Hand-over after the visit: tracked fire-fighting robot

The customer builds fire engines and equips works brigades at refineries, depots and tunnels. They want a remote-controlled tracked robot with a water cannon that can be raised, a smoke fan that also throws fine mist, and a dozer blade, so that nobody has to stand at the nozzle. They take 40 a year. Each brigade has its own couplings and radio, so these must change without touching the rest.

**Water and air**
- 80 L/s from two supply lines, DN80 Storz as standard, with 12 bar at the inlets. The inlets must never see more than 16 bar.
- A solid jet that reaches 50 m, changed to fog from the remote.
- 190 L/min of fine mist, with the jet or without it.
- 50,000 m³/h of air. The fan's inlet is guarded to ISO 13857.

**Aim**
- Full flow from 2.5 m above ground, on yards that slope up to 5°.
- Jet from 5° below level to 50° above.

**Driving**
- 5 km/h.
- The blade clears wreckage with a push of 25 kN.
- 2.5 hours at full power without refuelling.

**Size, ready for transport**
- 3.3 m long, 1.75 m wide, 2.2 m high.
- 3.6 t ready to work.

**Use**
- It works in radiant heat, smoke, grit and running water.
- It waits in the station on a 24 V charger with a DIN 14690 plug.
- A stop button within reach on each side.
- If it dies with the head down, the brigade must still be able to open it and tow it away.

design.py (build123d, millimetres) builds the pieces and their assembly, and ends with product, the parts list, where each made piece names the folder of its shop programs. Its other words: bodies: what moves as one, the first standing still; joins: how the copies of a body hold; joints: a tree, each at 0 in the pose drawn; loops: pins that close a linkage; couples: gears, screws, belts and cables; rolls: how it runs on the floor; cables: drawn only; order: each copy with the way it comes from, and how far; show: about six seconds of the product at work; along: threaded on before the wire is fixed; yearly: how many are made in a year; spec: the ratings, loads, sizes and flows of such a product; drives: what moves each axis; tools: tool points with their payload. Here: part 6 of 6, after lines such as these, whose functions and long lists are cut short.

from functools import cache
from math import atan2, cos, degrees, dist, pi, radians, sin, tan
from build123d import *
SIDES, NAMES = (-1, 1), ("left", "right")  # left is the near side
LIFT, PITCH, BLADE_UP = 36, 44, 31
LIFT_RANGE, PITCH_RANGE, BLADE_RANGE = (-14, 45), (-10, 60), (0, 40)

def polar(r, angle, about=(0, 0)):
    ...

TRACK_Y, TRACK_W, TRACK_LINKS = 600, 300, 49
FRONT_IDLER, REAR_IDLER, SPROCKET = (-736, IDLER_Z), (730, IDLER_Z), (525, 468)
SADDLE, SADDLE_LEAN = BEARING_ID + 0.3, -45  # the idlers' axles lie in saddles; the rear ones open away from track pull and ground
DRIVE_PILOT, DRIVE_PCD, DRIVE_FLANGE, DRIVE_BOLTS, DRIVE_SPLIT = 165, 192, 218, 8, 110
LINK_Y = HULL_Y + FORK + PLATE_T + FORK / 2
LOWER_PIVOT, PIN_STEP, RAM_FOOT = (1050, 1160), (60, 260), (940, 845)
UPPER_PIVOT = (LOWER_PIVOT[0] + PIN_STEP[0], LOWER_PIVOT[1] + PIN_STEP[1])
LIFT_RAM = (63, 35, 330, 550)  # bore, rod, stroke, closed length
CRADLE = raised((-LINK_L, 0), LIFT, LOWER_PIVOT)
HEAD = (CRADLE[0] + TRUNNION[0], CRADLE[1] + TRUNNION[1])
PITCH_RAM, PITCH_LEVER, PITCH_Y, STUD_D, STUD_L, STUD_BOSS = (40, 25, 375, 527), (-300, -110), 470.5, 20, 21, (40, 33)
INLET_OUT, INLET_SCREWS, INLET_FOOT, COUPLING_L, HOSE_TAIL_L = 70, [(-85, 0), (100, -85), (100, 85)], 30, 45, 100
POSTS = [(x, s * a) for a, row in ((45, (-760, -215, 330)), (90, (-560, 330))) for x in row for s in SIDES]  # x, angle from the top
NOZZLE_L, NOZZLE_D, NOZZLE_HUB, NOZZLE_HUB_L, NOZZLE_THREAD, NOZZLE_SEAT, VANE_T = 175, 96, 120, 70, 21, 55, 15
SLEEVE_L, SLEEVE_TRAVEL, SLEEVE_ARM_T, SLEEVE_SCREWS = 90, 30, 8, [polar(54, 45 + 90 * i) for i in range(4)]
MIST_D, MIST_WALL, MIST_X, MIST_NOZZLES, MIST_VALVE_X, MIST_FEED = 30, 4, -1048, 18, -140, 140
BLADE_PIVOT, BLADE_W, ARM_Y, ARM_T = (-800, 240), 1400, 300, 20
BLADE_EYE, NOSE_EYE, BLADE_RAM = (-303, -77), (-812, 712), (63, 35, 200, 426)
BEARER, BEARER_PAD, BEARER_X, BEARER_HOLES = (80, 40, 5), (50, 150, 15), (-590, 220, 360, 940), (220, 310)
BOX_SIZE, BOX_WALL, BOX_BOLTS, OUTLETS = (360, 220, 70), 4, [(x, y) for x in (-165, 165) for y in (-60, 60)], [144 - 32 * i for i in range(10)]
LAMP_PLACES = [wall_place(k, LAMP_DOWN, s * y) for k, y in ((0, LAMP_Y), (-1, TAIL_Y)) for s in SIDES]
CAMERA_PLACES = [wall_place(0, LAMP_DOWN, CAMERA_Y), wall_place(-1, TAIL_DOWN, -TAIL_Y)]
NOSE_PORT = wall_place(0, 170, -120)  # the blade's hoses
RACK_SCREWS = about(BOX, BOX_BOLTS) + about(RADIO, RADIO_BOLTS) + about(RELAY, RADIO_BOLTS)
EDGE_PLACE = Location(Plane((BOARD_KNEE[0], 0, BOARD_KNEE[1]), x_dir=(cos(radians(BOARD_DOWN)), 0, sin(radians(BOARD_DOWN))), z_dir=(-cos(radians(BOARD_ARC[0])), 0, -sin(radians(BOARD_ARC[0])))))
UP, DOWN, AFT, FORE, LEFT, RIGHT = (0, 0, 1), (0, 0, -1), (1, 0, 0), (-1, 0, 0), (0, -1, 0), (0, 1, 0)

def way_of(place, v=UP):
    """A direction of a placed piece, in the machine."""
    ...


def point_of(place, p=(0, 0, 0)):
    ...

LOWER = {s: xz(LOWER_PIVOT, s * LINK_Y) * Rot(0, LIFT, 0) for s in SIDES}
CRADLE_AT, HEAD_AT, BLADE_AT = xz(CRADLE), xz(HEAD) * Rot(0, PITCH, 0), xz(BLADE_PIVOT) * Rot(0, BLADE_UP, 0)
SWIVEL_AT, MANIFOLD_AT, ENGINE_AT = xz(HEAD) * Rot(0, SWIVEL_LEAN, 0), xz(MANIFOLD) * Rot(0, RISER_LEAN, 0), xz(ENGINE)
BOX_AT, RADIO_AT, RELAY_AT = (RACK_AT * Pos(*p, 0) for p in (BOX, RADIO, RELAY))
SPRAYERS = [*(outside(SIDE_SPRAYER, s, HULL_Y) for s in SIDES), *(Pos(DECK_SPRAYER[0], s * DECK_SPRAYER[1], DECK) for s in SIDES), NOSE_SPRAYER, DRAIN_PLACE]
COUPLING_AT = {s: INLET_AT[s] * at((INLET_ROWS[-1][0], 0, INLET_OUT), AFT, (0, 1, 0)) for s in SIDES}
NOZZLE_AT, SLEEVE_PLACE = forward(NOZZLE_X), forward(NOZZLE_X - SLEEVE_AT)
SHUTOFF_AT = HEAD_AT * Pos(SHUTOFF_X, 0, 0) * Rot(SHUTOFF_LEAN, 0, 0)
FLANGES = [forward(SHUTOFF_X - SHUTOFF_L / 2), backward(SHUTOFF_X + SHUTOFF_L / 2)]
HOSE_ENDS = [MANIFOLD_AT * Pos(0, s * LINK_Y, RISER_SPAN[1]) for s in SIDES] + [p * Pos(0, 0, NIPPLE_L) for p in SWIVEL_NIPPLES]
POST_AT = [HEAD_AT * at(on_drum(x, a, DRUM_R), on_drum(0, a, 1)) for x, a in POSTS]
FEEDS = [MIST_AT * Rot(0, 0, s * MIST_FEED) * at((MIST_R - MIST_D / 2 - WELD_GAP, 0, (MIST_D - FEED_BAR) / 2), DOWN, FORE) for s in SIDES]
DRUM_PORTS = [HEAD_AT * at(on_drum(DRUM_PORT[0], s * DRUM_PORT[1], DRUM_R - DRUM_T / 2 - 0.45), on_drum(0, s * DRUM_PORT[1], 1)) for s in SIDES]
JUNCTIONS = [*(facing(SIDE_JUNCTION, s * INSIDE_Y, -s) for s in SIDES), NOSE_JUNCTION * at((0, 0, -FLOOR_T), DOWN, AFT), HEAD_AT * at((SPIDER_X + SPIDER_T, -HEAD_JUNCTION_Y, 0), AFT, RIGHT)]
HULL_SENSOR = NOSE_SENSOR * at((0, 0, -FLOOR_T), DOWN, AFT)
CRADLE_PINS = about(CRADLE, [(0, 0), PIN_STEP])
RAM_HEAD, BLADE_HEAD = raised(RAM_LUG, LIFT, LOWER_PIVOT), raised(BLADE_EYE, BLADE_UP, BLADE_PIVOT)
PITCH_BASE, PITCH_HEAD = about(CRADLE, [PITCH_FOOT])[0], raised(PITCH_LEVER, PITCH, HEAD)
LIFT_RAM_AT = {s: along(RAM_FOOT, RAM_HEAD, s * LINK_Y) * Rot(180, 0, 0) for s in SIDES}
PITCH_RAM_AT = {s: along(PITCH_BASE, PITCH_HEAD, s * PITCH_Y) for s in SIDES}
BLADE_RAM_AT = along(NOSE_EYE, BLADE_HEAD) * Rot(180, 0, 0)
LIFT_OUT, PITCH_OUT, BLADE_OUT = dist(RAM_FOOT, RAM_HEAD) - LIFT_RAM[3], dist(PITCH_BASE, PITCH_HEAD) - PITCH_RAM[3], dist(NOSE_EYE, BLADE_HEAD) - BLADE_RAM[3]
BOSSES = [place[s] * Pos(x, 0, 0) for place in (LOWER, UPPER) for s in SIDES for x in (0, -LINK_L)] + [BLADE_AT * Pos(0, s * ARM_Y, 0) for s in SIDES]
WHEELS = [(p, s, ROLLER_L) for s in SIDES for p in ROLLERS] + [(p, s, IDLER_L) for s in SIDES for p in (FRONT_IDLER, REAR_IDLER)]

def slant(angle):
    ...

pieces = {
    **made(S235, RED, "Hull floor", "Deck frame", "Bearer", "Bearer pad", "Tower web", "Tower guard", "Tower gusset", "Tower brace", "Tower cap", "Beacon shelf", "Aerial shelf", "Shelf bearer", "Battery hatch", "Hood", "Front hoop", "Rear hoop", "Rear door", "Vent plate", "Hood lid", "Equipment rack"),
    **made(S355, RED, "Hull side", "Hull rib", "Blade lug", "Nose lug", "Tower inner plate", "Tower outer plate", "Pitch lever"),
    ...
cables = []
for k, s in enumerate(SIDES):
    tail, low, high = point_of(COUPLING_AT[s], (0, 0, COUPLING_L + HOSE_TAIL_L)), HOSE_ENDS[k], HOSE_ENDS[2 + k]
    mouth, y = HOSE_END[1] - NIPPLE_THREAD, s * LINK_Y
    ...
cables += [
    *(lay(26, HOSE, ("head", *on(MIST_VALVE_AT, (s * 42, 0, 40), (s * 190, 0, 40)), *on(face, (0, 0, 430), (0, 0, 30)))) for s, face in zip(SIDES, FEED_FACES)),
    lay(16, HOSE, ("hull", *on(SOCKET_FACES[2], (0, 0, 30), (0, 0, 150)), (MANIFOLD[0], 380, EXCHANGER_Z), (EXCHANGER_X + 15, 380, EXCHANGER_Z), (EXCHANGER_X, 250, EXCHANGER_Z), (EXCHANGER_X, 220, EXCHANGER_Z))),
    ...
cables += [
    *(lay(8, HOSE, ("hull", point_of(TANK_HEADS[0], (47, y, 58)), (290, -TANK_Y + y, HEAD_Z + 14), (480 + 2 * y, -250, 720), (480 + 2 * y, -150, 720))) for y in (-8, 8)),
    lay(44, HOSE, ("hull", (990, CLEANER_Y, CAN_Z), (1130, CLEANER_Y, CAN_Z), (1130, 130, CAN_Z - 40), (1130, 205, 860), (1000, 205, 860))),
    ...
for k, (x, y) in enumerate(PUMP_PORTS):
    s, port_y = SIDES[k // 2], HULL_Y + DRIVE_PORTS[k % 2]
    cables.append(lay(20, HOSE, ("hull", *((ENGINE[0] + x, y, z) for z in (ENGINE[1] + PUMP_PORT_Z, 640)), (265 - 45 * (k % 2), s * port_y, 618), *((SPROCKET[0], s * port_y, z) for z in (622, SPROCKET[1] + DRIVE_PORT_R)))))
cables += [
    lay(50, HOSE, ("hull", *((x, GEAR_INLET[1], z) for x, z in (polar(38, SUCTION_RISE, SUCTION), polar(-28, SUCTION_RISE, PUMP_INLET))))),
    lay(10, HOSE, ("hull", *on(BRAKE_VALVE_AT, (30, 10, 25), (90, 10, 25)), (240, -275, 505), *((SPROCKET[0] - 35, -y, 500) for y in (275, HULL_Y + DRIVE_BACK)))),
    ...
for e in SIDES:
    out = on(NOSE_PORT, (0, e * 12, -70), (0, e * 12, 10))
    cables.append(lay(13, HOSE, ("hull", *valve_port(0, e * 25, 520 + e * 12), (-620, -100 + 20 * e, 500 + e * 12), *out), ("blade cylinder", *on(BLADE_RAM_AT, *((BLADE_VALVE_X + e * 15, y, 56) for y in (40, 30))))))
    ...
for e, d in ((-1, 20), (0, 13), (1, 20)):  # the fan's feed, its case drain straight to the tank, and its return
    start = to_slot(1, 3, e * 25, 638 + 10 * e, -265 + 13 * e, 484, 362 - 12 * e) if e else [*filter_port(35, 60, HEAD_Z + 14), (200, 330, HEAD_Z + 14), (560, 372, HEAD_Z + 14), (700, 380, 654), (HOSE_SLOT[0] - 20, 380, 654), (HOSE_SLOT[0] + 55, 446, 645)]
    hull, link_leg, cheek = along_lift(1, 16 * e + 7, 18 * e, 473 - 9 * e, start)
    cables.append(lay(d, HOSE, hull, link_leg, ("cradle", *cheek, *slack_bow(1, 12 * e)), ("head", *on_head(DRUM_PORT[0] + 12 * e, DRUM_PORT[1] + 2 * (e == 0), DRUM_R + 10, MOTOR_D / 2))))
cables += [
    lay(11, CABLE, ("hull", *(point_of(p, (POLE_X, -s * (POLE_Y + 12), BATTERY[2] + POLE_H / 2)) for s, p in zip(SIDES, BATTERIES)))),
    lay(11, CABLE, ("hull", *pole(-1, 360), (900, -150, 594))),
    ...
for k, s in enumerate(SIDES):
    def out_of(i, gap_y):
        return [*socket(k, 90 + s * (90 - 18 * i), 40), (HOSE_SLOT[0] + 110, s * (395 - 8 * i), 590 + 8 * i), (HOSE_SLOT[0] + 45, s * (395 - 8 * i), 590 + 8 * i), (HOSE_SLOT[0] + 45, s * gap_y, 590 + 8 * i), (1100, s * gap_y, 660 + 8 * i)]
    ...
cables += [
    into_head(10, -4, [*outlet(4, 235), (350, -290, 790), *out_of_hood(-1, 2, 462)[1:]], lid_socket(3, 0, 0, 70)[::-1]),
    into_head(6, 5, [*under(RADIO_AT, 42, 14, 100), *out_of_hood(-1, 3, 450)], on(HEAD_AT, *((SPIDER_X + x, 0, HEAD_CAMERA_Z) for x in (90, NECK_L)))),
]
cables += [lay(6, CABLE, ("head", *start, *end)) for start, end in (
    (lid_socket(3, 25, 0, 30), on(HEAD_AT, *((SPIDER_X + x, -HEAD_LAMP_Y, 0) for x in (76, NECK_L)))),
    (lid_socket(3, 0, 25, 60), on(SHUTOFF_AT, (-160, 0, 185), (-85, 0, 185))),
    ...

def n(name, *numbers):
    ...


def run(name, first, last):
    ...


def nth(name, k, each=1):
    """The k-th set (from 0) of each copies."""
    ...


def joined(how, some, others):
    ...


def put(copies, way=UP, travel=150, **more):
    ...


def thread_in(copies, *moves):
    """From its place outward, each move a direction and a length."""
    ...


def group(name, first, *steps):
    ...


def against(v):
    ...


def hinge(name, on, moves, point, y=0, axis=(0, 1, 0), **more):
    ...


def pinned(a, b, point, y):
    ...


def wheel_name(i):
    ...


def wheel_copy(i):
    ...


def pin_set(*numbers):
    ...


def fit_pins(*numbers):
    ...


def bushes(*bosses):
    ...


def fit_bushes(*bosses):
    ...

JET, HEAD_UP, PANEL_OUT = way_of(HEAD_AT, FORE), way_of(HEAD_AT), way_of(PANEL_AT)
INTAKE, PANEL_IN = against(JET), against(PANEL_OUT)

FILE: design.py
TANK_WALLS = [n("Tank side", 1, 2), n("Tank side", 3) + n("Suction side")]  # outer, inner
BUSHED_RAMS = [*(nth("Lift cylinder", k) + nth("Lift rod", k) for k in range(2)), n("Blade cylinder") + n("Blade rod")]

bodies = {
    "hull": n("Hull floor"),
    "cradle": run("Inner cheek", 1, 2) + run("Outer cheek", 1, 2) + run("Cheek web", 1, 2) + n("Cradle beam") + n("Stud boss", 1, 2) + n("Shoulder screw", 1, 2) + pin_set(7, 8, 9, 10)
              + n("Hose grommet", 5, 6) + run("Swivel housing", 1, 2) + run("Trunnion race", 1, 2) + run("Swivel flange", 1, 2) + run("Swivel screw", 1, 8) + run("Elbow", 1, 4) + n("Pipe nipple", 3, 4) + n("Hose end", 3, 4)
              + run("Swivel body", 1, 2) + run("Torque arm", 1, 2) + run("Arm buffer", 1, 2) + run("Arm nut", 1, 2) + run("Swivel spigot", 1, 2) + run("Swivel O-ring", 1, 2) + run("Joint screw", 1, 8) + n("Eye ball", 1, 2),
    "head": n("Drum") + run("Drum ring", 1, 2) + run("Pitch lever", 1, 2) + run("Trunnion", 1, 2) + run("Trunnion ball", 1, 2) + run("Swivel stem", 1, 2) + run("Cross pipe", 1, 2) + n("Barrel") + n("Barrel cap") + n("Barrel end")
            + n("Barrel tee") + run("Barrel flange", 1, 2) + n("Main valve") + run("Flange bolt", 1, 8) + run("Flange nut", 1, 8) + run("Guard post", 1, 12) + run("Drum band", 1, 2) + run("Window frame", 1, 2) + run("Window screw", 1, 4)
            + n("Front spider") + n("Motor plate") + run("Guide vane", 1, 4) + n("Mist ring") + run("Mist nozzle", 1, MIST_NOZZLES) + run("Mist feed", 1, 2) + run("Mist union", 1, 2) + n("Mist socket") + n("Mist valve") + run("Drum grommet", 1, 2) + run("Shroud post", 1, len(POSTS))
            + n("Shroud") + run("Shroud screw", 1, len(POSTS)) + n("Nose") + run("Nose washer", 1, 12) + run("Nose screw", 1, 12) + n("Inlet bell") + n("Fan guard") + run("Guard screw", 1, 12) + n("Fan motor") + run("Motor bolt", 1, 4)
            + n("Nozzle") + run("Nozzle O-ring", 1, 2) + n("Flow vane") + n("Baffle") + n("Baffle bolt") + n("Pattern actuator") + run("Actuator screw", 1, 2) + n("Stud boss", 3, 4) + n("Shoulder screw", 3, 4) + n("Eye ball", 3, 4)
            + n("Lamp", 5) + n("Lamp lens", 5) + n("Camera", 3) + n("Inclinometer", 3) + n("Junction box", 4),
    "fan": n("Impeller") + n("Fan shaft") + n("Fan key") + n("Fan washer") + n("Fan bolt"),
    "valve disc": n("Valve disc"),
    "sleeve": n("Pattern sleeve") + n("Sleeve arm") + run("Sleeve screw", 1, 4) + n("Actuator rod") + n("Actuator nut"),
    "blade": n("Mouldboard") + n("Cutting edge") + run("Edge screw", 1, 7) + run("Edge nut", 1, 7) + run("Blade end", 1, 2) + run("Blade arm", 1, 2) + run("Blade rib", 1, 2) + n("Blade beam")
             + n("Pivot boss", 9, 10) + bushes(9, 10) + pin_set(16),
    "blade cylinder": n("Blade cylinder") + n("Eye bush", 9, 10),
    "blade rod": n("Blade rod") + n("Eye bush", 11, 12),
    **{wheel_name(i): wheel_copy(i) + (nth("Bearing outer ring", i - 8, 2) if i >= 8 else []) for i in range(len(WHEELS))},
}
for k, side in enumerate(NAMES):
    bodies |= {
        f"{side} sprocket": nth("Sprocket", k) + nth("Final drive hub", k) + nth("Sprocket screw", k, DRIVE_BOLTS),
        f"{side} lower link": nth("Lower link", k) + nth("Lower cap", k, 2) + nth("Cylinder lug", k, 2) + nth("Hose guide", k, 3) + nth("Guide trim", k, 3) + nth("Pivot boss", k, 2) + nth("Pivot bush", k, 4) + pin_set(11 + k) + nth("Inclinometer", k),
        f"{side} upper link": nth("Upper link", k) + nth("Upper cap", k, 2) + nth("Hose fender", k) + nth("Pivot boss", 2 + k, 2) + nth("Pivot bush", 2 + k, 4),
        f"{side} lift cylinder": nth("Lift cylinder", k) + nth("Eye bush", 2 * k, 2), f"{side} lift rod": nth("Lift rod", k) + nth("Eye bush", 2 * k + 1, 2),
        f"{side} pitch cylinder": nth("Pitch cylinder", k) + nth("Eye race", k), f"{side} pitch rod": nth("Pitch rod", k) + nth("Eye race", 2 + k),
    }


def cylinder_joints(name, on, foot, y, place, out, size):
    return [hinge(f"{name} cylinder", on, f"{name} cylinder", foot, y),
            {"name": f"{name} rod", "type": "slide", "on": f"{name} cylinder", "moves": f"{name} rod", "at": point_of(place), "axis": list(way_of(place, AFT)), "range": [-out, size[2] - out]}]


joints = [
    *(hinge(f"{side} track", "hull", f"{side} sprocket", SPROCKET, s * TRACK_Y, LEFT) for s, side in zip(SIDES, NAMES)),
    hinge("lift", "hull", "left lower link", LOWER_PIVOT, -LINK_Y, range=[a - LIFT for a in LIFT_RANGE]),
    hinge("levelling", "left lower link", "cradle", CRADLE, -LINK_Y),
    hinge("pitch", "cradle", "head", HEAD, range=[a - PITCH for a in PITCH_RANGE]),
    hinge("blade", "hull", "blade", BLADE_PIVOT, range=[a - BLADE_UP for a in BLADE_RANGE]),
    hinge("fan", "head", "fan", HEAD, axis=INTAKE),
    {"name": "pattern", "type": "slide", "on": "head", "moves": "sleeve", "at": point_of(SLEEVE_PLACE), "axis": list(INTAKE), "range": [0, SLEEVE_TRAVEL]},
    {"name": "water valve", "type": "hinge", "on": "head", "moves": "valve disc", "at": point_of(SHUTOFF_AT), "axis": list(way_of(SHUTOFF_AT)), "range": [0, 90]},
    hinge("right lower link", "hull", "right lower link", LOWER_PIVOT, LINK_Y),
    *(hinge(f"{side} upper link", "hull", f"{side} upper link", UPPER_PIVOT, s * LINK_Y) for s, side in zip(SIDES, NAMES)),
    *(j for s, side in zip(SIDES, NAMES) for j in cylinder_joints(f"{side} lift", "hull", RAM_FOOT, s * LINK_Y, LIFT_RAM_AT[s], LIFT_OUT, LIFT_RAM)),
    *(j for s, side in zip(SIDES, NAMES) for j in cylinder_joints(f"{side} pitch", "cradle", PITCH_BASE, s * PITCH_Y, PITCH_RAM_AT[s], PITCH_OUT, PITCH_RAM)),
    *cylinder_joints("blade", "hull", NOSE_EYE, 0, BLADE_RAM_AT, BLADE_OUT, BLADE_RAM),
    *(hinge(wheel_name(i), "hull", wheel_name(i), p, s * TRACK_Y, LEFT) for i, (p, s, _) in enumerate(WHEELS)),
]
loops = [pinned("right lower link", "cradle", CRADLE, LINK_Y), pinned("blade rod", "blade", BLADE_HEAD, 0)]
for s, side in zip(SIDES, NAMES):
    loops += [pinned(f"{side} upper link", "cradle", CRADLE_PINS[1], s * LINK_Y), pinned(f"{side} lift rod", f"{side} lower link", RAM_HEAD, s * LINK_Y), pinned(f"{side} pitch rod", "head", PITCH_HEAD, s * PITCH_Y)]

# Steel is MAG welded, the stainless water pipes TIG welded, and one to the other with 309L wire. Bushes, clinch nuts and the
# bearings' outer rings, which turn under the load, are pressed in; the inner rings slide on, between shoulder and spacer.
joins = [
    *joined("weld", n("Hull floor"), run("Hull side", 1, 2) + n("Deck frame") + run("Bearer", 1, 4) + run("Hull rib", 1, 2) + run("Shelf bearer", 1, 2) + run("Blade lug", 1, 4) + run("Nose lug", 1, 2)),
    *(j for i in range(len(BEARER_X)) for j in joined("weld", nth("Bearer", i), nth("Bearer pad", i, 2))),
    *joined("weld", n("Deck frame"), run("Hull side", 1, 2) + run("Nose lug", 1, 2)),
    *joined("weld", n("Manifold"), run("Hull side", 1, 2) + run("Tower inner plate", 1, 2) + run("Tower outer plate", 1, 2) + run("Riser", 1, 3) + n("Pipe socket", 3, 4) + run("Inlet spigot", 1, 2)),
    *joined("weld", n("Suction side"), n("Suction boss") + n("Pipe socket", 5) + n("Tank baffle", 1)),
    *joined("weld", n("Tank side", 3), n("Tank baffle", 2)),
    *joined("weld", n("Tank floor", 2), run("Tank baffle", 1, 2)),
    *joined("weld", n("Battery shelf"), run("Battery stop", 1, 3) + n("Strap fence")),
    *joined("glue", n("Battery strap", 1), n("Strap pad", 1)), *joined("glue", n("Battery strap", 2), n("Strap pad", 2)),
    *joined("weld", n("Front cover"), n("Cover ledge")),
    *joined("weld", n("Mist ring"), run("Mist feed", 1, 2)),
    *joined("weld", n("Hood"), n("Front hoop") + n("Rear hoop") + n("Equipment rack")),
    *joined("press", n("Hood"), run("Clinch nut", 1, 12)),
    *joined("weld", n("Cradle beam"), run("Inner cheek", 1, 2)),
    *joined("weld", n("Drum"), run("Drum band", 1, 2) + run("Drum ring", 1, 2) + run("Pitch lever", 1, 2) + run("Trunnion", 1, 2) + n("Front spider") + n("Motor plate") + n("Mist ring") + run("Shroud post", 1, len(POSTS))),
    *joined("weld", n("Barrel"), n("Barrel flange", 1) + n("Barrel end")),
    *joined("weld", n("Barrel tee"), run("Cross pipe", 1, 2) + n("Barrel cap") + n("Barrel flange", 2) + n("Mist socket")),
    *joined("weld", n("Motor plate"), run("Guide vane", 1, 4)),
    *joined("weld", n("Mouldboard"), run("Blade end", 1, 2) + run("Blade arm", 1, 2) + run("Blade rib", 1, 2)),
    *joined("weld", n("Blade beam"), run("Blade end", 1, 2) + run("Blade arm", 1, 2) + run("Blade rib", 1, 2)),
    *(j for i in range(len(BOSSES)) for j in joined("press", nth("Pivot boss", i), bushes(i + 1))),
    *(j for i in range(4) for j in joined("press", nth("Idler", i), nth("Bearing outer ring", i, 2))),
    *(j for i, eye in enumerate(sum(BUSHED_RAMS, [])) for j in joined("press", [eye], nth("Eye bush", i, 2))),
]
for k in range(2):
    inner, outer = nth("Tower inner plate", k), nth("Tower outer plate", k)
    inner_wall, outer_wall = nth("Frame wall", 2 * k), nth("Frame wall", 2 * k + 1)
    for some, others in (
        (nth("Hull side", k), nth("Lashing ring", k) + run("Bearer", 1, 4) + run("Hull rib", 1, 2)),
        (nth("Hull side", k) + inner, nth("Tower guard", k) + nth("Tower gusset", k)),
        (inner + outer, nth("Tower guard", 2 + k) + nth("Tower gusset", 2 + k) + nth("Tower brace", k) + nth("Tower web", k) + nth("Tower cap", k)),
        (outer, nth("Beacon shelf", k)),
        (inner, nth("Aerial shelf", k)),
        (inner_wall, n("Idler scraper", 2 + k)),
        (outer_wall, n("Idler scraper", 1 + 3 * k)),
        (nth("Tower cap", k), nth("Hose stay", k)),
        (inner_wall + outer_wall, nth("Frame top", k) + nth("Abutment", k)),
        (inner_wall, nth("Yoke rail", 2 * k, 2) + nth("Mount stub", k, 2)),
        (outer_wall, nth("Yoke rail", 2 * k + 1, 2)),
        *((nth("Mount stub", 2 * k + i), nth("Mount flange", 2 * k + i)) for i in range(2)),
        (nth("Tank shell", k), TANK_WALLS[k] + nth("Tank floor", k) + nth("Pipe nipple", k) + nth("Tank flange", k)),
        (nth("Tank floor", k), TANK_WALLS[k] + nth("Pipe socket", k)),
        (nth("Yoke head", k), nth("Yoke side", k, 2)),
        *((nth("Yoke side", 2 * k + i), nth("Yoke saddle", 2 * k + i)) for i in range(2)),
        (nth("Lower link", k), nth("Pivot boss", k, 2) + nth("Lower cap", k, 2) + nth("Cylinder lug", k, 2) + nth("Hose guide", k, 3)),
        (nth("Upper link", k), nth("Pivot boss", 2 + k, 2) + nth("Upper cap", k, 2) + nth("Hose fender", k)),
        (nth("Cheek web", k), nth("Inner cheek", k) + nth("Outer cheek", k)),
        (nth("Inner cheek", k), nth("Stud boss", k)),
        (nth("Swivel housing", k), nth("Swivel flange", k)),
        (nth("Swivel spigot", k), nth("Torque arm", k) + nth("Elbow", 2 * k)),
        (nth("Elbow", 2 * k + 1), nth("Elbow", 2 * k) + nth("Pipe nipple", 2 + k)),
        (nth("Pitch lever", k), nth("Trunnion", k) + nth("Stud boss", 2 + k)),
        (nth("Trunnion", k), nth("Cross pipe", k)),
        (nth("Blade arm", k), nth("Pivot boss", 8 + k)),
    ):
        joins += joined("weld", some, others)
    joins += joined("press", nth("Swivel housing", k), nth("Trunnion race", k))
    joins += joined("press", nth("Pitch cylinder", k), nth("Eye race", k)) + joined("press", nth("Pitch rod", k), nth("Eye race", 2 + k))
    joins += [j for i in (2 * k, 2 * k + 1) for j in joined("press", nth("Frame dowel", i), nth("Hull side", k) + nth("Mount flange", i))]


def both(steps):
    """The steps of the left side, then those of the right."""
    return [step for k, s in enumerate(SIDES) for step in steps(k, (0, s, 0), (0, -s, 0))]


def tower_steps(k, out, inward):
    return [put(nth("Tower guard", k) + nth("Tower gusset", k) + nth("Lashing ring", k), out, 250), put(nth("Tower inner plate", k), out), put(nth("Riser", k), way_of(MANIFOLD_AT), 60),
            put(nth("Tower guard", 2 + k) + nth("Tower gusset", 2 + k) + nth("Tower brace", k) + nth("Tower web", k), out), put(nth("Tower cap", k), out), put(nth("Tower outer plate", k), out), put(nth("Beacon shelf", k) + nth("Inlet spigot", k), out),
            put(nth("Aerial shelf", k), inward), put(nth("Hose stay", k))]


def idler_steps(i):
    rings = lambda e: nth("Bearing inner ring", 2 * i + e) + nth("Bearing outer ring", 2 * i + e)
    spacers = both_ends(("Yoke spacer", "Idler spacer")[i % 2], i - i % 2 + 1, 2)
    return group(wheel_name(8 + i), nth("Idler", i), put(rings(0), LEFT, 40), put(nth(("Front axle", "Rear axle")[i % 2], i // 2), RIGHT, 240), put(rings(1), RIGHT, 80), *spacers, *both_ends("Shim ring", 2 * i + 1, 2))


def both_ends(name, first, count):
    return [put(n(name, *range(first + e, first + count, 2)), way, 60) for e, way in enumerate((LEFT, RIGHT))]


def bushed_ram(name, k):
    return group(name, BUSHED_RAMS[k], *both_ends("Eye bush", 4 * k + 1, 4))


def track_steps(k, out, inward):
    side = NAMES[k]
    return [
        idler_steps(2 * k), idler_steps(2 * k + 1),
        group(f"{side} yoke", nth("Yoke head", k), *both_ends("Yoke side", 2 * k + 1, 2), put(nth("Yoke saddle", k, 2), FORE), put(nth("Tensioner", k), AFT), put(nth("Yoke bolt", k), FORE, 60), put([f"@{wheel_name(8 + 2 * k)}"], FORE, 250),
              put(nth("Idler shim", 2 * k, 2), FORE, 200), *both_ends("Yoke screw", 2 * k + 1, 2)),
        group(f"{side} outer wall", nth("Frame wall", 2 * k + 1), put(nth("Yoke rail", 2 * k + 1, 2) + n("Idler scraper", 1 + 3 * k), inward), put(n("Scraper bolt", 1 + 3 * k), out, 40)),
        *(group(f"mount {2 * k + i + 1}", nth("Mount flange", 2 * k + i), put(nth("Mount stub", 2 * k + i), out)) for i in range(2)),
        group(f"{side} track frame", nth("Frame wall", 2 * k), put(nth("Yoke rail", 2 * k, 2) + n("Idler scraper", 2 + k), out), put(n("Scraper bolt", 2 + k), inward, 40),
              put(nth("Frame top", k), out), put(nth("Abutment", k), out, 250), put([f"@{side} outer wall"], out),
              *(put([f"@mount {2 * k + i + 1}"], inward) for i in range(2)), put([f"@{side} yoke"], FORE, 900), put(nth("Tensioner screw", k, 2), AFT, 60),
              put([f"@{wheel_name(9 + 2 * k)}"], slant(SADDLE_LEAN), 400), put(nth("Idler shim", 2 * k + 1, 2), slant(SADDLE_LEAN), 250),
              *(put(nth("Roller", i) + nth("Roller axle", i), DOWN, 200) for i in range(4 * k, 4 * k + 4)), put(nth("Roller shim", k, 8), DOWN, 120),
              *both_ends("Axle bolt", 10 * k + 1, 10), put(nth("Tensioner hatch", k), out), put(nth("Hatch bolt", k, 2), out, 40)),
        group(f"{side} final drive", nth("Final drive motor", k) + nth("Final drive hub", k), put(nth("Sprocket", k), out), put(nth("Sprocket screw", k, DRIVE_BOLTS), out, 60)),
        put([f"@{side} final drive"], out, 300), thread_in(nth("Drive screw", k, DRIVE_BOLTS), (inward, 200), (UP, 500)),
        put([f"@{side} track frame"], DOWN, 400), thread_in(nth("Frame dowel", k, 2), (inward, 200), (UP, 600)), thread_in(nth("Frame bolt", k, 8), (inward, 200), (UP, 600)),
        {"put": nth("Track", k), "in_place": "wound"},  # the endless track is levered over the wheels while the tensioner is slack
    ]


def tank_steps(k, out, inward):
    """Floor, sides and baffles are welded up as an open trough, and the shell closes it."""
    inside = [put(run("Tank baffle", 1, 2), UP, 350), put(n("Suction boss") + n("Pipe socket", 5), inward)] if k else []
    fittings = [put(n("Suction strainer") + n("Level sensor"), inward, 300)] if k else []
    return [group(f"{NAMES[k]} tank", nth("Tank floor", k), put(TANK_WALLS[k][:1], out), put(TANK_WALLS[k][1:], inward), put(nth("Pipe socket", k), DOWN), *inside, put(nth("Tank shell", k), UP, 350),
                  put(nth("Pipe nipple", k) + nth("Tank flange", k)), *fittings, put(nth("Drain plug", k), DOWN, 40), put(nth("Filler cap", k), UP, 200), put(n(("Fuel pickup", "Oil filter")[k]), UP, 350), put(nth("Tank head screw", k, 4), UP, 40)),
            put([f"@{NAMES[k]} tank"], UP, 500), put(nth("Tank bolt", k, 4), UP, 40)]


def mount_steps(k, _, inward):
    return [thread_in(nth(name, k, each) + nth(name, k + 2, each), (UP, 100), (inward, 60), (UP, 500)) for name, each in (("Engine mount", 1), ("Mount screw", 2))]


def battery_steps(k, *_):
    """Straight in by the tail's hatch, at knee height."""
    side = NAMES[k]
    return [group(f"{side} strap", nth("Battery strap", k), put(nth("Strap pad", k), DOWN, 220)), group(f"{side} battery", nth("Battery", k), put([f"@{side} strap"], UP, 220)),
            put([f"@{side} battery"], AFT, 300), thread_in(nth("Strap bolt", k), (UP, 30), (AFT, 100))]


LINK_AFT, LINK_UP = way_of(LOWER[1], AFT), way_of(LOWER[1])


def link_steps(k, out, inward):
    side, ram_way = NAMES[k], way_of(LIFT_RAM_AT[1], AFT)
    return [
        group(f"{side} lower link", nth("Lower link", k),
              put(nth("Pivot boss", k, 2), out), put(nth("Lower cap", 2 * k), against(LINK_AFT)), put(nth("Lower cap", 2 * k + 1), LINK_AFT),
              put(nth("Cylinder lug", 2 * k), LEFT), put(nth("Cylinder lug", 2 * k + 1), RIGHT), put(nth("Hose guide", k, 3), LINK_UP), *fit_bushes(2 * k + 1, 2 * k + 2),
              put(nth("Guide trim", k, 3), LINK_AFT, 30), put(nth("Inclinometer", k), against(LINK_UP))),
        group(f"{side} upper link", nth("Upper link", k),
              put(nth("Pivot boss", 2 + k, 2), out), put(nth("Upper cap", 2 * k), against(LINK_AFT)), put(nth("Upper cap", 2 * k + 1), LINK_AFT),
              put(nth("Hose fender", k), LINK_UP), *fit_bushes(2 * k + 5, 2 * k + 6)),
        bushed_ram(f"{side} lift ram", k), put([f"@{side} lift ram"], ram_way, 300), *fit_pins(5 + k),
        put([f"@{side} lower link"], (-0.6, 0, 0.8), 500), *fit_pins(1 + k, 11 + k),
        put([f"@{side} upper link"], against(LINK_AFT), 300), *fit_pins(3 + k),
    ]


def swivel_steps(k, out, inward):
    side = NAMES[k]
    return [group(f"{side} housing", nth("Swivel housing", k), put(nth("Swivel flange", k), out), put(nth("Trunnion race", k) + nth("Trunnion ball", k), inward, 60)),
            put([f"@{side} housing"], out, 220), put(nth("Swivel screw", k, 4) + nth("Arm buffer", k), out, 40), put(nth("Swivel stem", k) + nth("Swivel body", k), out, 200),
            group(f"{side} elbows", nth("Swivel spigot", k), put(nth("Torque arm", k), out), put(nth("Elbow", 2 * k), out), put(nth("Elbow", 2 * k + 1), way_of(SWIVEL_AT, DOWN)), put(nth("Pipe nipple", 2 + k), way_of(SWIVEL_AT, AFT)),
                  put(nth("Swivel O-ring", k), inward, 40)),
            put([f"@{side} elbows"], out), put(nth("Joint screw", k, 4), out), put(nth("Arm nut", k), out, 20), put(nth("Hose end", 2 + k), way_of(SWIVEL_AT, AFT), 60),
            group(f"{side} pitch ram", nth("Pitch cylinder", k) + nth("Pitch rod", k), *(put(nth("Eye race", i) + nth("Eye ball", i), out, 60) for i in (k, 2 + k))),
            put([f"@{side} pitch ram"], FORE, 120), put(nth("Shoulder screw", k), inward, 90), put(nth("Shoulder screw", 2 + k), out, 90)]

def shutoff_steps():
    """The barrel is slid forward for the valve, which like its bolts comes in between the spokes."""
    parted = dict.fromkeys(n("Barrel") + n("Barrel flange") + n("Barrel end"), [60 * c for c in JET])
    steps = [thread_in(n("Main valve") + n("Valve disc"), (JET, 30), (way_of(SHUTOFF_AT, RIGHT), 270), (way_of(SHUTOFF_AT, DOWN), 90), (JET, 1000)) | {"aside": parted}]
    for name, way, travel in (("Flange bolt", JET, 170), ("Flange nut", INTAKE, 50)):
        steps += [thread_in(nth(name, i, 2), (way, travel), (way_of(FLANGES[0], (*polar(1, 45 + 90 * i), 0)), 170), (way, 800)) for i in range(4)]
    return steps


def fitting_steps(k, out, inward):
    return [put(nth("Hose grommet", k), FORE, 30), put(nth("Hose grommet", 2 + k) + nth("Hose grommet", 4 + k) + n("Cable grommet", 3 * k + 1, 3 * k + 2), inward, 30),
            put(n("Cable grommet", 3 * k + 3) + nth("Slot trim", k), out, 30), put(nth("Inlet O-ring", k), out), group(f"{NAMES[k]} inlet", nth("Inlet strainer", k), put(nth("Hose coupling", k) + nth("Coupling tail", k), AFT)), put([f"@{NAMES[k]} inlet"], out),
            put(nth("Inlet screw", k, 3), out), put(nth("Hose end", k), way_of(MANIFOLD_AT), 80), put(nth("Stop station", k) + nth("Stop button", k), out, 60), thread_in(nth("Beacon sounder", k) + nth("Beacon lens", k), (UP, 20), (out, 200))]


order = [
    # the hull is welded up
    {"put": n("Hull floor")}, put(run("Bearer", 1, 4) + run("Hull rib", 1, 2) + run("Shelf bearer", 1, 2), UP, 500), put(run("Bearer pad", 1, 8), UP, 500),
    put(n("Hull side", 1), LEFT), put(n("Hull side", 2), RIGHT), put(n("Deck frame")),
    put(run("Blade lug", 1, 4), (-0.87, 0, -0.5)), put(run("Nose lug", 1, 2), (-0.7, 0, 0.7)), put(n("Manifold"), LEFT, 1200), thread_in(n("Pipe socket", 3), (DOWN, 30), (FORE, 100), (UP, 500)),
    thread_in(n("Pipe socket", 4), (AFT, 30), (UP, 500)), thread_in(n("Riser", 3), (FORE, 30), (UP, 500)), *both(tower_steps),
    # blade
    group("blade", n("Blade beam"), *both(lambda k, out, _: [put(nth("Blade rib", k), out, 700), put(nth("Blade arm", k), out, 450), put(nth("Pivot boss", 8 + k), out)]),
          put(n("Mouldboard"), way_of(BLADE_AT, FORE)), put(n("Blade end", 1), LEFT), put(n("Blade end", 2), RIGHT), *fit_bushes(9, 10),
          put(n("Cutting edge"), way_of(BLADE_AT * EDGE_PLACE), 60), put(run("Edge screw", 1, 7), way_of(BLADE_AT * EDGE_PLACE), 60), put(run("Edge nut", 1, 7), way_of(BLADE_AT * EDGE_PLACE, DOWN), 30)),
    bushed_ram("blade ram", 2), put(["@blade ram"], FORE, 200), *fit_pins(15), put(["@blade"], FORE, 500), *fit_pins(13, 14, 16),
    # tracks
    *both(track_steps),
    # machinery
    *(put(n("Lamp", i + 1) + n("Lamp lens", i + 1), way_of(p), 60) for i, p in enumerate(LAMP_PLACES)), *(put(n("Camera", i + 1), way_of(p), 60) for i, p in enumerate(CAMERA_PLACES)),
    *(thread_in(n("Junction box", i + 1), (way_of(p), 200), (FORE, 20), (UP, 400)) for i, p in enumerate(JUNCTIONS[:3])),
    thread_in(n("Inclinometer", 4), (way_of(HULL_SENSOR), 200), (UP, 400)), *(put(n("Sprayer", i + 1), way_of(p), 30) for i, p in enumerate(SPRAYERS)),
    put(n("Nose grommet"), way_of(NOSE_PORT), 30), thread_in(n("Water union", 1), (DOWN, 30), (FORE, 100), (UP, 500)), put(n("Heat exchanger"), UP, 500), put(run("Exchanger bolt", 1, 2) + run("Drain valve", 1, 2), DOWN, 60),
    thread_in(n("Pressure sensor"), (AFT, 16), (UP, 500)), thread_in(n("Relief valve"), (FORE, 25), (RIGHT, 30), (UP, 500)),
    group("valves", n("Valve tray"), put(n("Valve bank")), put(run("Valve bolt", 1, 4), UP, 40), put(run("Valve nut", 1, 4), DOWN, 30)),
    put(["@valves"], UP, 500), put(run("Tray bolt", 1, 4), UP, 40), *both(tank_steps), *both(mount_steps),
    group("power pack", n("Diesel engine"), put(n("Travel pump"), FORE), put(run("Pump bolt", 1, 2), FORE, 60), put(n("Gear pump"), FORE), put(run("Gear pump screw", 1, 2), FORE, 60), put(n("Brake valve"), LEFT, 40)),
    put(["@power pack"], UP, 900), put(run("Engine nut", 1, 4), UP, 60),
    put(n("Air cleaner") + n("Silencer")), put(run("Rail bolt", 1, 4), UP, 40),
    group("cooler", n("Cooler"), *(put(n("Cooler cushion", *pair), way, 30) for pair, way in (((1, 3), UP), ((2, 4), DOWN), ((5, 7), FORE), ((6, 8), AFT)))),
    put(["@cooler"], AFT, 200), put(run("Cooler bolt", 1, 2), UP, 70),
    put(n("Cooler bulkhead"), AFT), put(run("Bulkhead screw", 1, 4), AFT, 30),
    # covers
    group("control box", n("Control box"), put(run("Bulkhead socket", 1, len(OUTLETS)), way_of(BOX_AT, LEFT), 40), put(n("Controller board"), PANEL_OUT), put(run("Board screw", 1, 6), PANEL_OUT, 80),
          put(n("Control lid"), PANEL_OUT), put(run("Lid screw", 1, 4), PANEL_OUT, 40)),
    group("hood", n("Hood"), put(n("Equipment rack"), PANEL_OUT, 300), put(n("Front hoop"), FORE, 300), put(n("Rear hoop"), AFT), put(run("Clinch nut", 9, 12), DOWN, 30),
          *both(lambda k, out, inward: [put(nth("Clinch nut", k, 4), inward, 30), put(nth("Vent plate", k), out), put(nth("Vent screw", k, 4), out, 30)]),
          put(["@control box"], PANEL_OUT, 200), put(n("Radio receiver") + n("Safety relay"), PANEL_OUT, 200), put(run("Box screw", 1, len(RACK_SCREWS)), PANEL_IN, 40)),
    thread_in(["@hood"], (AFT, 25), (UP, 750)), put(run("Hood screw", 1, 8), UP, 40), thread_in(run("Stay bolt", 1, 2), (FORE, 70), (UP, 150)),
    group("shelf", n("Battery shelf"), put(run("Battery stop", 1, 3) + n("Strap fence"))), thread_in(["@shelf"], (UP, 20), (AFT, 300)), thread_in(run("Shelf bolt", 1, 4), (UP, 40), (AFT, 300)),
    *both(battery_steps), put(n("Battery hatch") + n("Charging socket"), AFT), put(run("Tail bolt", 1, 6), AFT, 40),
    thread_in(run("Loom plug", 1, len(OUTLETS)), (way_of(BOX_AT, LEFT), 20), (PANEL_OUT, 200)),
    group("isolator", n("Isolator bracket"), put(n("Isolator"), PANEL_IN), put(n("Isolator nut"), PANEL_OUT)),
    thread_in(["@isolator"], (RIGHT, 50), (PANEL_OUT, 200)), put(run("Bracket screw", 1, 2), LEFT, 30),
    *(put(n("Lamp", i) + n("Lamp lens", i), PANEL_OUT, 60) for i in (6, 7)), put(n("Camera", 4), PANEL_OUT, 60), put(n("Hood lid")), put(run("Lid knob", 1, 4), UP, 30),
    put(n("Front panel"), PANEL_OUT), put(run("Panel screw", 1, 6), PANEL_OUT, 40), put(n("Rear door"), AFT), put(run("Panel screw", 7, 12), AFT, 40),
    group("front cover", n("Front cover"), put(n("Cover ledge"), DOWN)), put(["@front cover"], UP, 60), put(run("Stowing pad", 1, 2), UP, 40),
    put(n("Deck cover"), LEFT, 1200), put(run("Deck screw", 1, 6) + run("Hand hole plug", 1, 2), UP, 40),
    # lift
    *both(link_steps),
    group("cradle", n("Cradle beam"), *both(lambda k, out, inward: [put(nth("Inner cheek", k), out), put(nth("Stud boss", k), inward), put(nth("Cheek web", k), out), put(nth("Outer cheek", k), out)])),
    put(["@cradle"], against(LINK_AFT), 300), *fit_pins(7, 8, 9, 10),
    # head
    group("tee", n("Barrel tee"), put(n("Cross pipe", 1), LEFT), put(n("Cross pipe", 2), RIGHT), put(n("Barrel cap"), INTAKE), put(n("Mist socket"), against(HEAD_UP)), put(n("Barrel flange", 2), JET)),
    group("barrel", n("Barrel"), put(n("Barrel flange", 1), INTAKE), put(n("Barrel end"), JET)),
    group("motor mount", n("Motor plate"), put(run("Guide vane", 1, 4), JET)),
    group("mist ring", n("Mist ring"), *(put(n("Mist feed", i + 1), way_of(p, AFT), 60) for i, p in enumerate(FEEDS))),
    group("nozzle", n("Nozzle"), put(n("Flow vane"), INTAKE), put(n("Baffle"), JET), put(n("Baffle bolt"), INTAKE, 80)),
    group("sleeve", n("Pattern sleeve"), put(n("Sleeve arm"), INTAKE), put(run("Sleeve screw", 1, 4), INTAKE, 40)),
    group("head", n("Drum"), put(n("Front spider"), JET, 400), put(["@barrel"], INTAKE, 1500), put(["@tee"], INTAKE, 800),
          *both(lambda k, out, _: [put(nth("Trunnion", k), out), put(nth("Pitch lever", k), out), put(nth("Stud boss", 2 + k), out)]),
          put(["@motor mount"], INTAKE, 400), put(["@mist ring"], JET), put(n("Drum band", 1), against(HEAD_UP), 400), put(n("Drum band", 2), HEAD_UP, 400), put(n("Drum ring", 1), JET), put(n("Drum ring", 2), INTAKE),
          *(put(n("Shroud post", i + 1), way_of(p), 40) for i, p in enumerate(POST_AT)),
          *shutoff_steps(), thread_in(n("Mist valve"), (against(HEAD_UP), 80), (RIGHT, 190), (JET, 1200)), thread_in(run("Mist union", 1, 2), (INTAKE, 20), (HEAD_UP, 120), (JET, 200)),
          thread_in(n("Inclinometer", 3), (INTAKE, 20), (RIGHT, 160), (JET, 400)), thread_in(n("Junction box", 4), (INTAKE, 20), (HEAD_UP, 150), (JET, 400)),
          put(run("Mist nozzle", 1, MIST_NOZZLES) + n("Camera", 3), JET, 40), put(n("Lamp", 5) + n("Lamp lens", 5), JET, 40),
          thread_in(n("Pattern actuator") + n("Actuator rod"), (INTAKE, 240), (HEAD_UP, 80), (RIGHT, 180), (JET, 800)), put(run("Actuator screw", 1, 2), JET, 40),
          put(n("Nozzle O-ring", 1), JET), put(["@nozzle"], JET, 200), put(n("Nozzle O-ring", 2), JET), put(["@sleeve"], JET, 200), put(n("Actuator nut"), JET, 30),
          put(n("Fan motor") + n("Fan shaft"), INTAKE, 400), put(run("Motor bolt", 1, 4), INTAKE, 40), put(n("Fan key"), HEAD_UP, 20), put(n("Impeller"), INTAKE, 200), put(n("Fan washer"), INTAKE), put(n("Fan bolt"), INTAKE, 40),
          put(n("Inlet bell"), INTAKE), put(run("Guard post", 1, 12), INTAKE, 40), put(n("Fan guard"), INTAKE), put(run("Guard screw", 1, 12), INTAKE, 40), put(n("Nose"), JET, 300), put(run("Nose washer", 1, 12), JET, 40), put(run("Nose screw", 1, 12), JET, 40),
          *(put(n("Drum grommet", i + 1), way_of(p), 30) for i, p in enumerate(DRUM_PORTS))),
    put(["@head"], UP, 1200), *both(swivel_steps),
    group("shroud", n("Shroud"), *both(lambda k, out, inward: [put(nth("Window frame", k), inward, 30), put(nth("Window screw", k, 2), out, 30)])),
    put(["@shroud"], HEAD_UP, 800), *(put(n("Shroud screw", i + 1), way_of(p), 30) for i, p in enumerate(POST_AT)),
    *both(fitting_steps), put(n("Aerial") + n("Video aerial"), UP, 40),
]

product = {
    "name": "Tracked fire-fighting robot with lifting water cannon",
    "yearly": 40,
    "pieces": pieces, "bodies": bodies, "joins": joins, "joints": joints, "loops": loops,
    "couples": [{"follows": wheel_name(i), "drive": f"{NAMES[s > 0]} track", "between": wheel_copy(i) + nth("Sprocket", s > 0), "belt": nth("Track", s > 0)[0]} for i, (_, s, _) in enumerate(WHEELS)],
    "rolls": {"along": list(FORE), "wheels": [["roller 2", "Track-1"], ["roller 6", "Track-2"]]},
    "drives": [
        *({"joint": f"{side} track", "by": nth("Final drive motor", k) + nth("Final drive hub", k), "rated": 2400, "peak": 2900, "speed": 560, "brake": True} for k, side in enumerate(NAMES)),
        {"joint": "lift", "by": n("Lift cylinder") + n("Lift rod"), "rated": 25000, "peak": 28000, "speed": 3, "brake": True},  # two cylinders at 160 bar on an arm of 260; only the near one is named
        {"joint": "pitch", "by": n("Pitch cylinder") + n("Pitch rod"), "rated": 6000, "peak": 6700, "speed": 8, "brake": True},  # two cylinders on an arm of 246: 160 bar pulling, 100 bar pushing; only the near one is named
        {"joint": "blade", "by": n("Blade cylinder") + n("Blade rod"), "rated": 7500, "peak": 8800, "speed": 10, "brake": True},  # the brake of every cylinder is its load-holding valve
        {"joint": "fan", "by": n("Fan motor") + n("Fan shaft"), "rated": 65, "peak": 78, "speed": 14400},
        {"joint": "pattern", "by": n("Pattern actuator") + n("Actuator rod"), "rated": 750, "peak": 900, "speed": 6, "brake": True},
        {"joint": "water valve", "by": n("Main valve") + n("Valve disc"), "rated": 60, "peak": 66, "speed": 18},
    ],
    # Tipping: with the head fully raised and the jet level, the weight holds 1.37 times the reaction's moment on level ground. The hull's inclinometer
    #   gives the slope, and by difference the true lift and pitch; the pressure sensor gives the reaction. The controller keeps 1.3: at full flow it allows
    #   36 degrees of lift on a slope of 5, 24 on 10, 12 on 15 and 0 on 20, shuts the main valve beyond that, and only creeps while the head is up.
    "tools": [{"on": "Nozzle-1", "at": point_of(NOZZLE_AT, (0, 0, NOZZLE_L)), "payload_kg": 367}],  # it carries no mass: this is the reaction of jet and fan, 3.6 kN along the barrel
    "cables": cables,
    "order": order,
    "show": [
        {"move": {"lift": -48, "pitch": -40, "blade": -28, "water valve": 90}, "seconds": 1.5},
        {"move": {"roll": 700, "left track": 250, "right track": 250}, "seconds": 1.5},
        {"move": {"lift": 8, "pitch": 0, "blade": 0, "water valve": 0}, "seconds": 2},
        {"light": True, "move": {"fan": 1440, "pitch": 14, "pattern": 30}, "seconds": 1.5},
        {"move": {"fan": 2880, "lift": 0, "pitch": 0, "pattern": 0}, "seconds": 1.5},
    ],
    "spec": {
        "size": [3000, 1500, 3850], "volts": 24,
        "grams": 2900000,
        "loads": [
            {"on": "Nozzle-1", "newtons": 3600, "way": list(INTAKE), "at": point_of(NOZZLE_AT, (0, 0, NOZZLE_L))},  # 80 L/s at 7 bar; the fan's thrust of 600 N is put here too
            {"on": "Mouldboard-1", "newtons": 25000, "way": list(AFT)},  # what the tracks' grip gives
            *({"in": copy, "bar": 16} for copy in n("Manifold") + n("Barrel") + n("Barrel tee") + n("Mist ring")),
        ],
        "flows": [
            {"of": "water", "bar": 12, "in": point_of(COUPLING_AT[-1], (0, 0, COUPLING_L + HOSE_TAIL_L - 10)), "out": point_of(HOSE_ENDS[0], (0, 0, 90)), "bore": 40},
            {"of": "water", "bar": 12, "in": point_of(HOSE_ENDS[2], (0, 0, 90)), "out": point_of(NOZZLE_AT, (0, 37, NOZZLE_L - 1)), "open": {"water valve": 0}, "shut": {"water valve": 90}},
        ],
    },
}
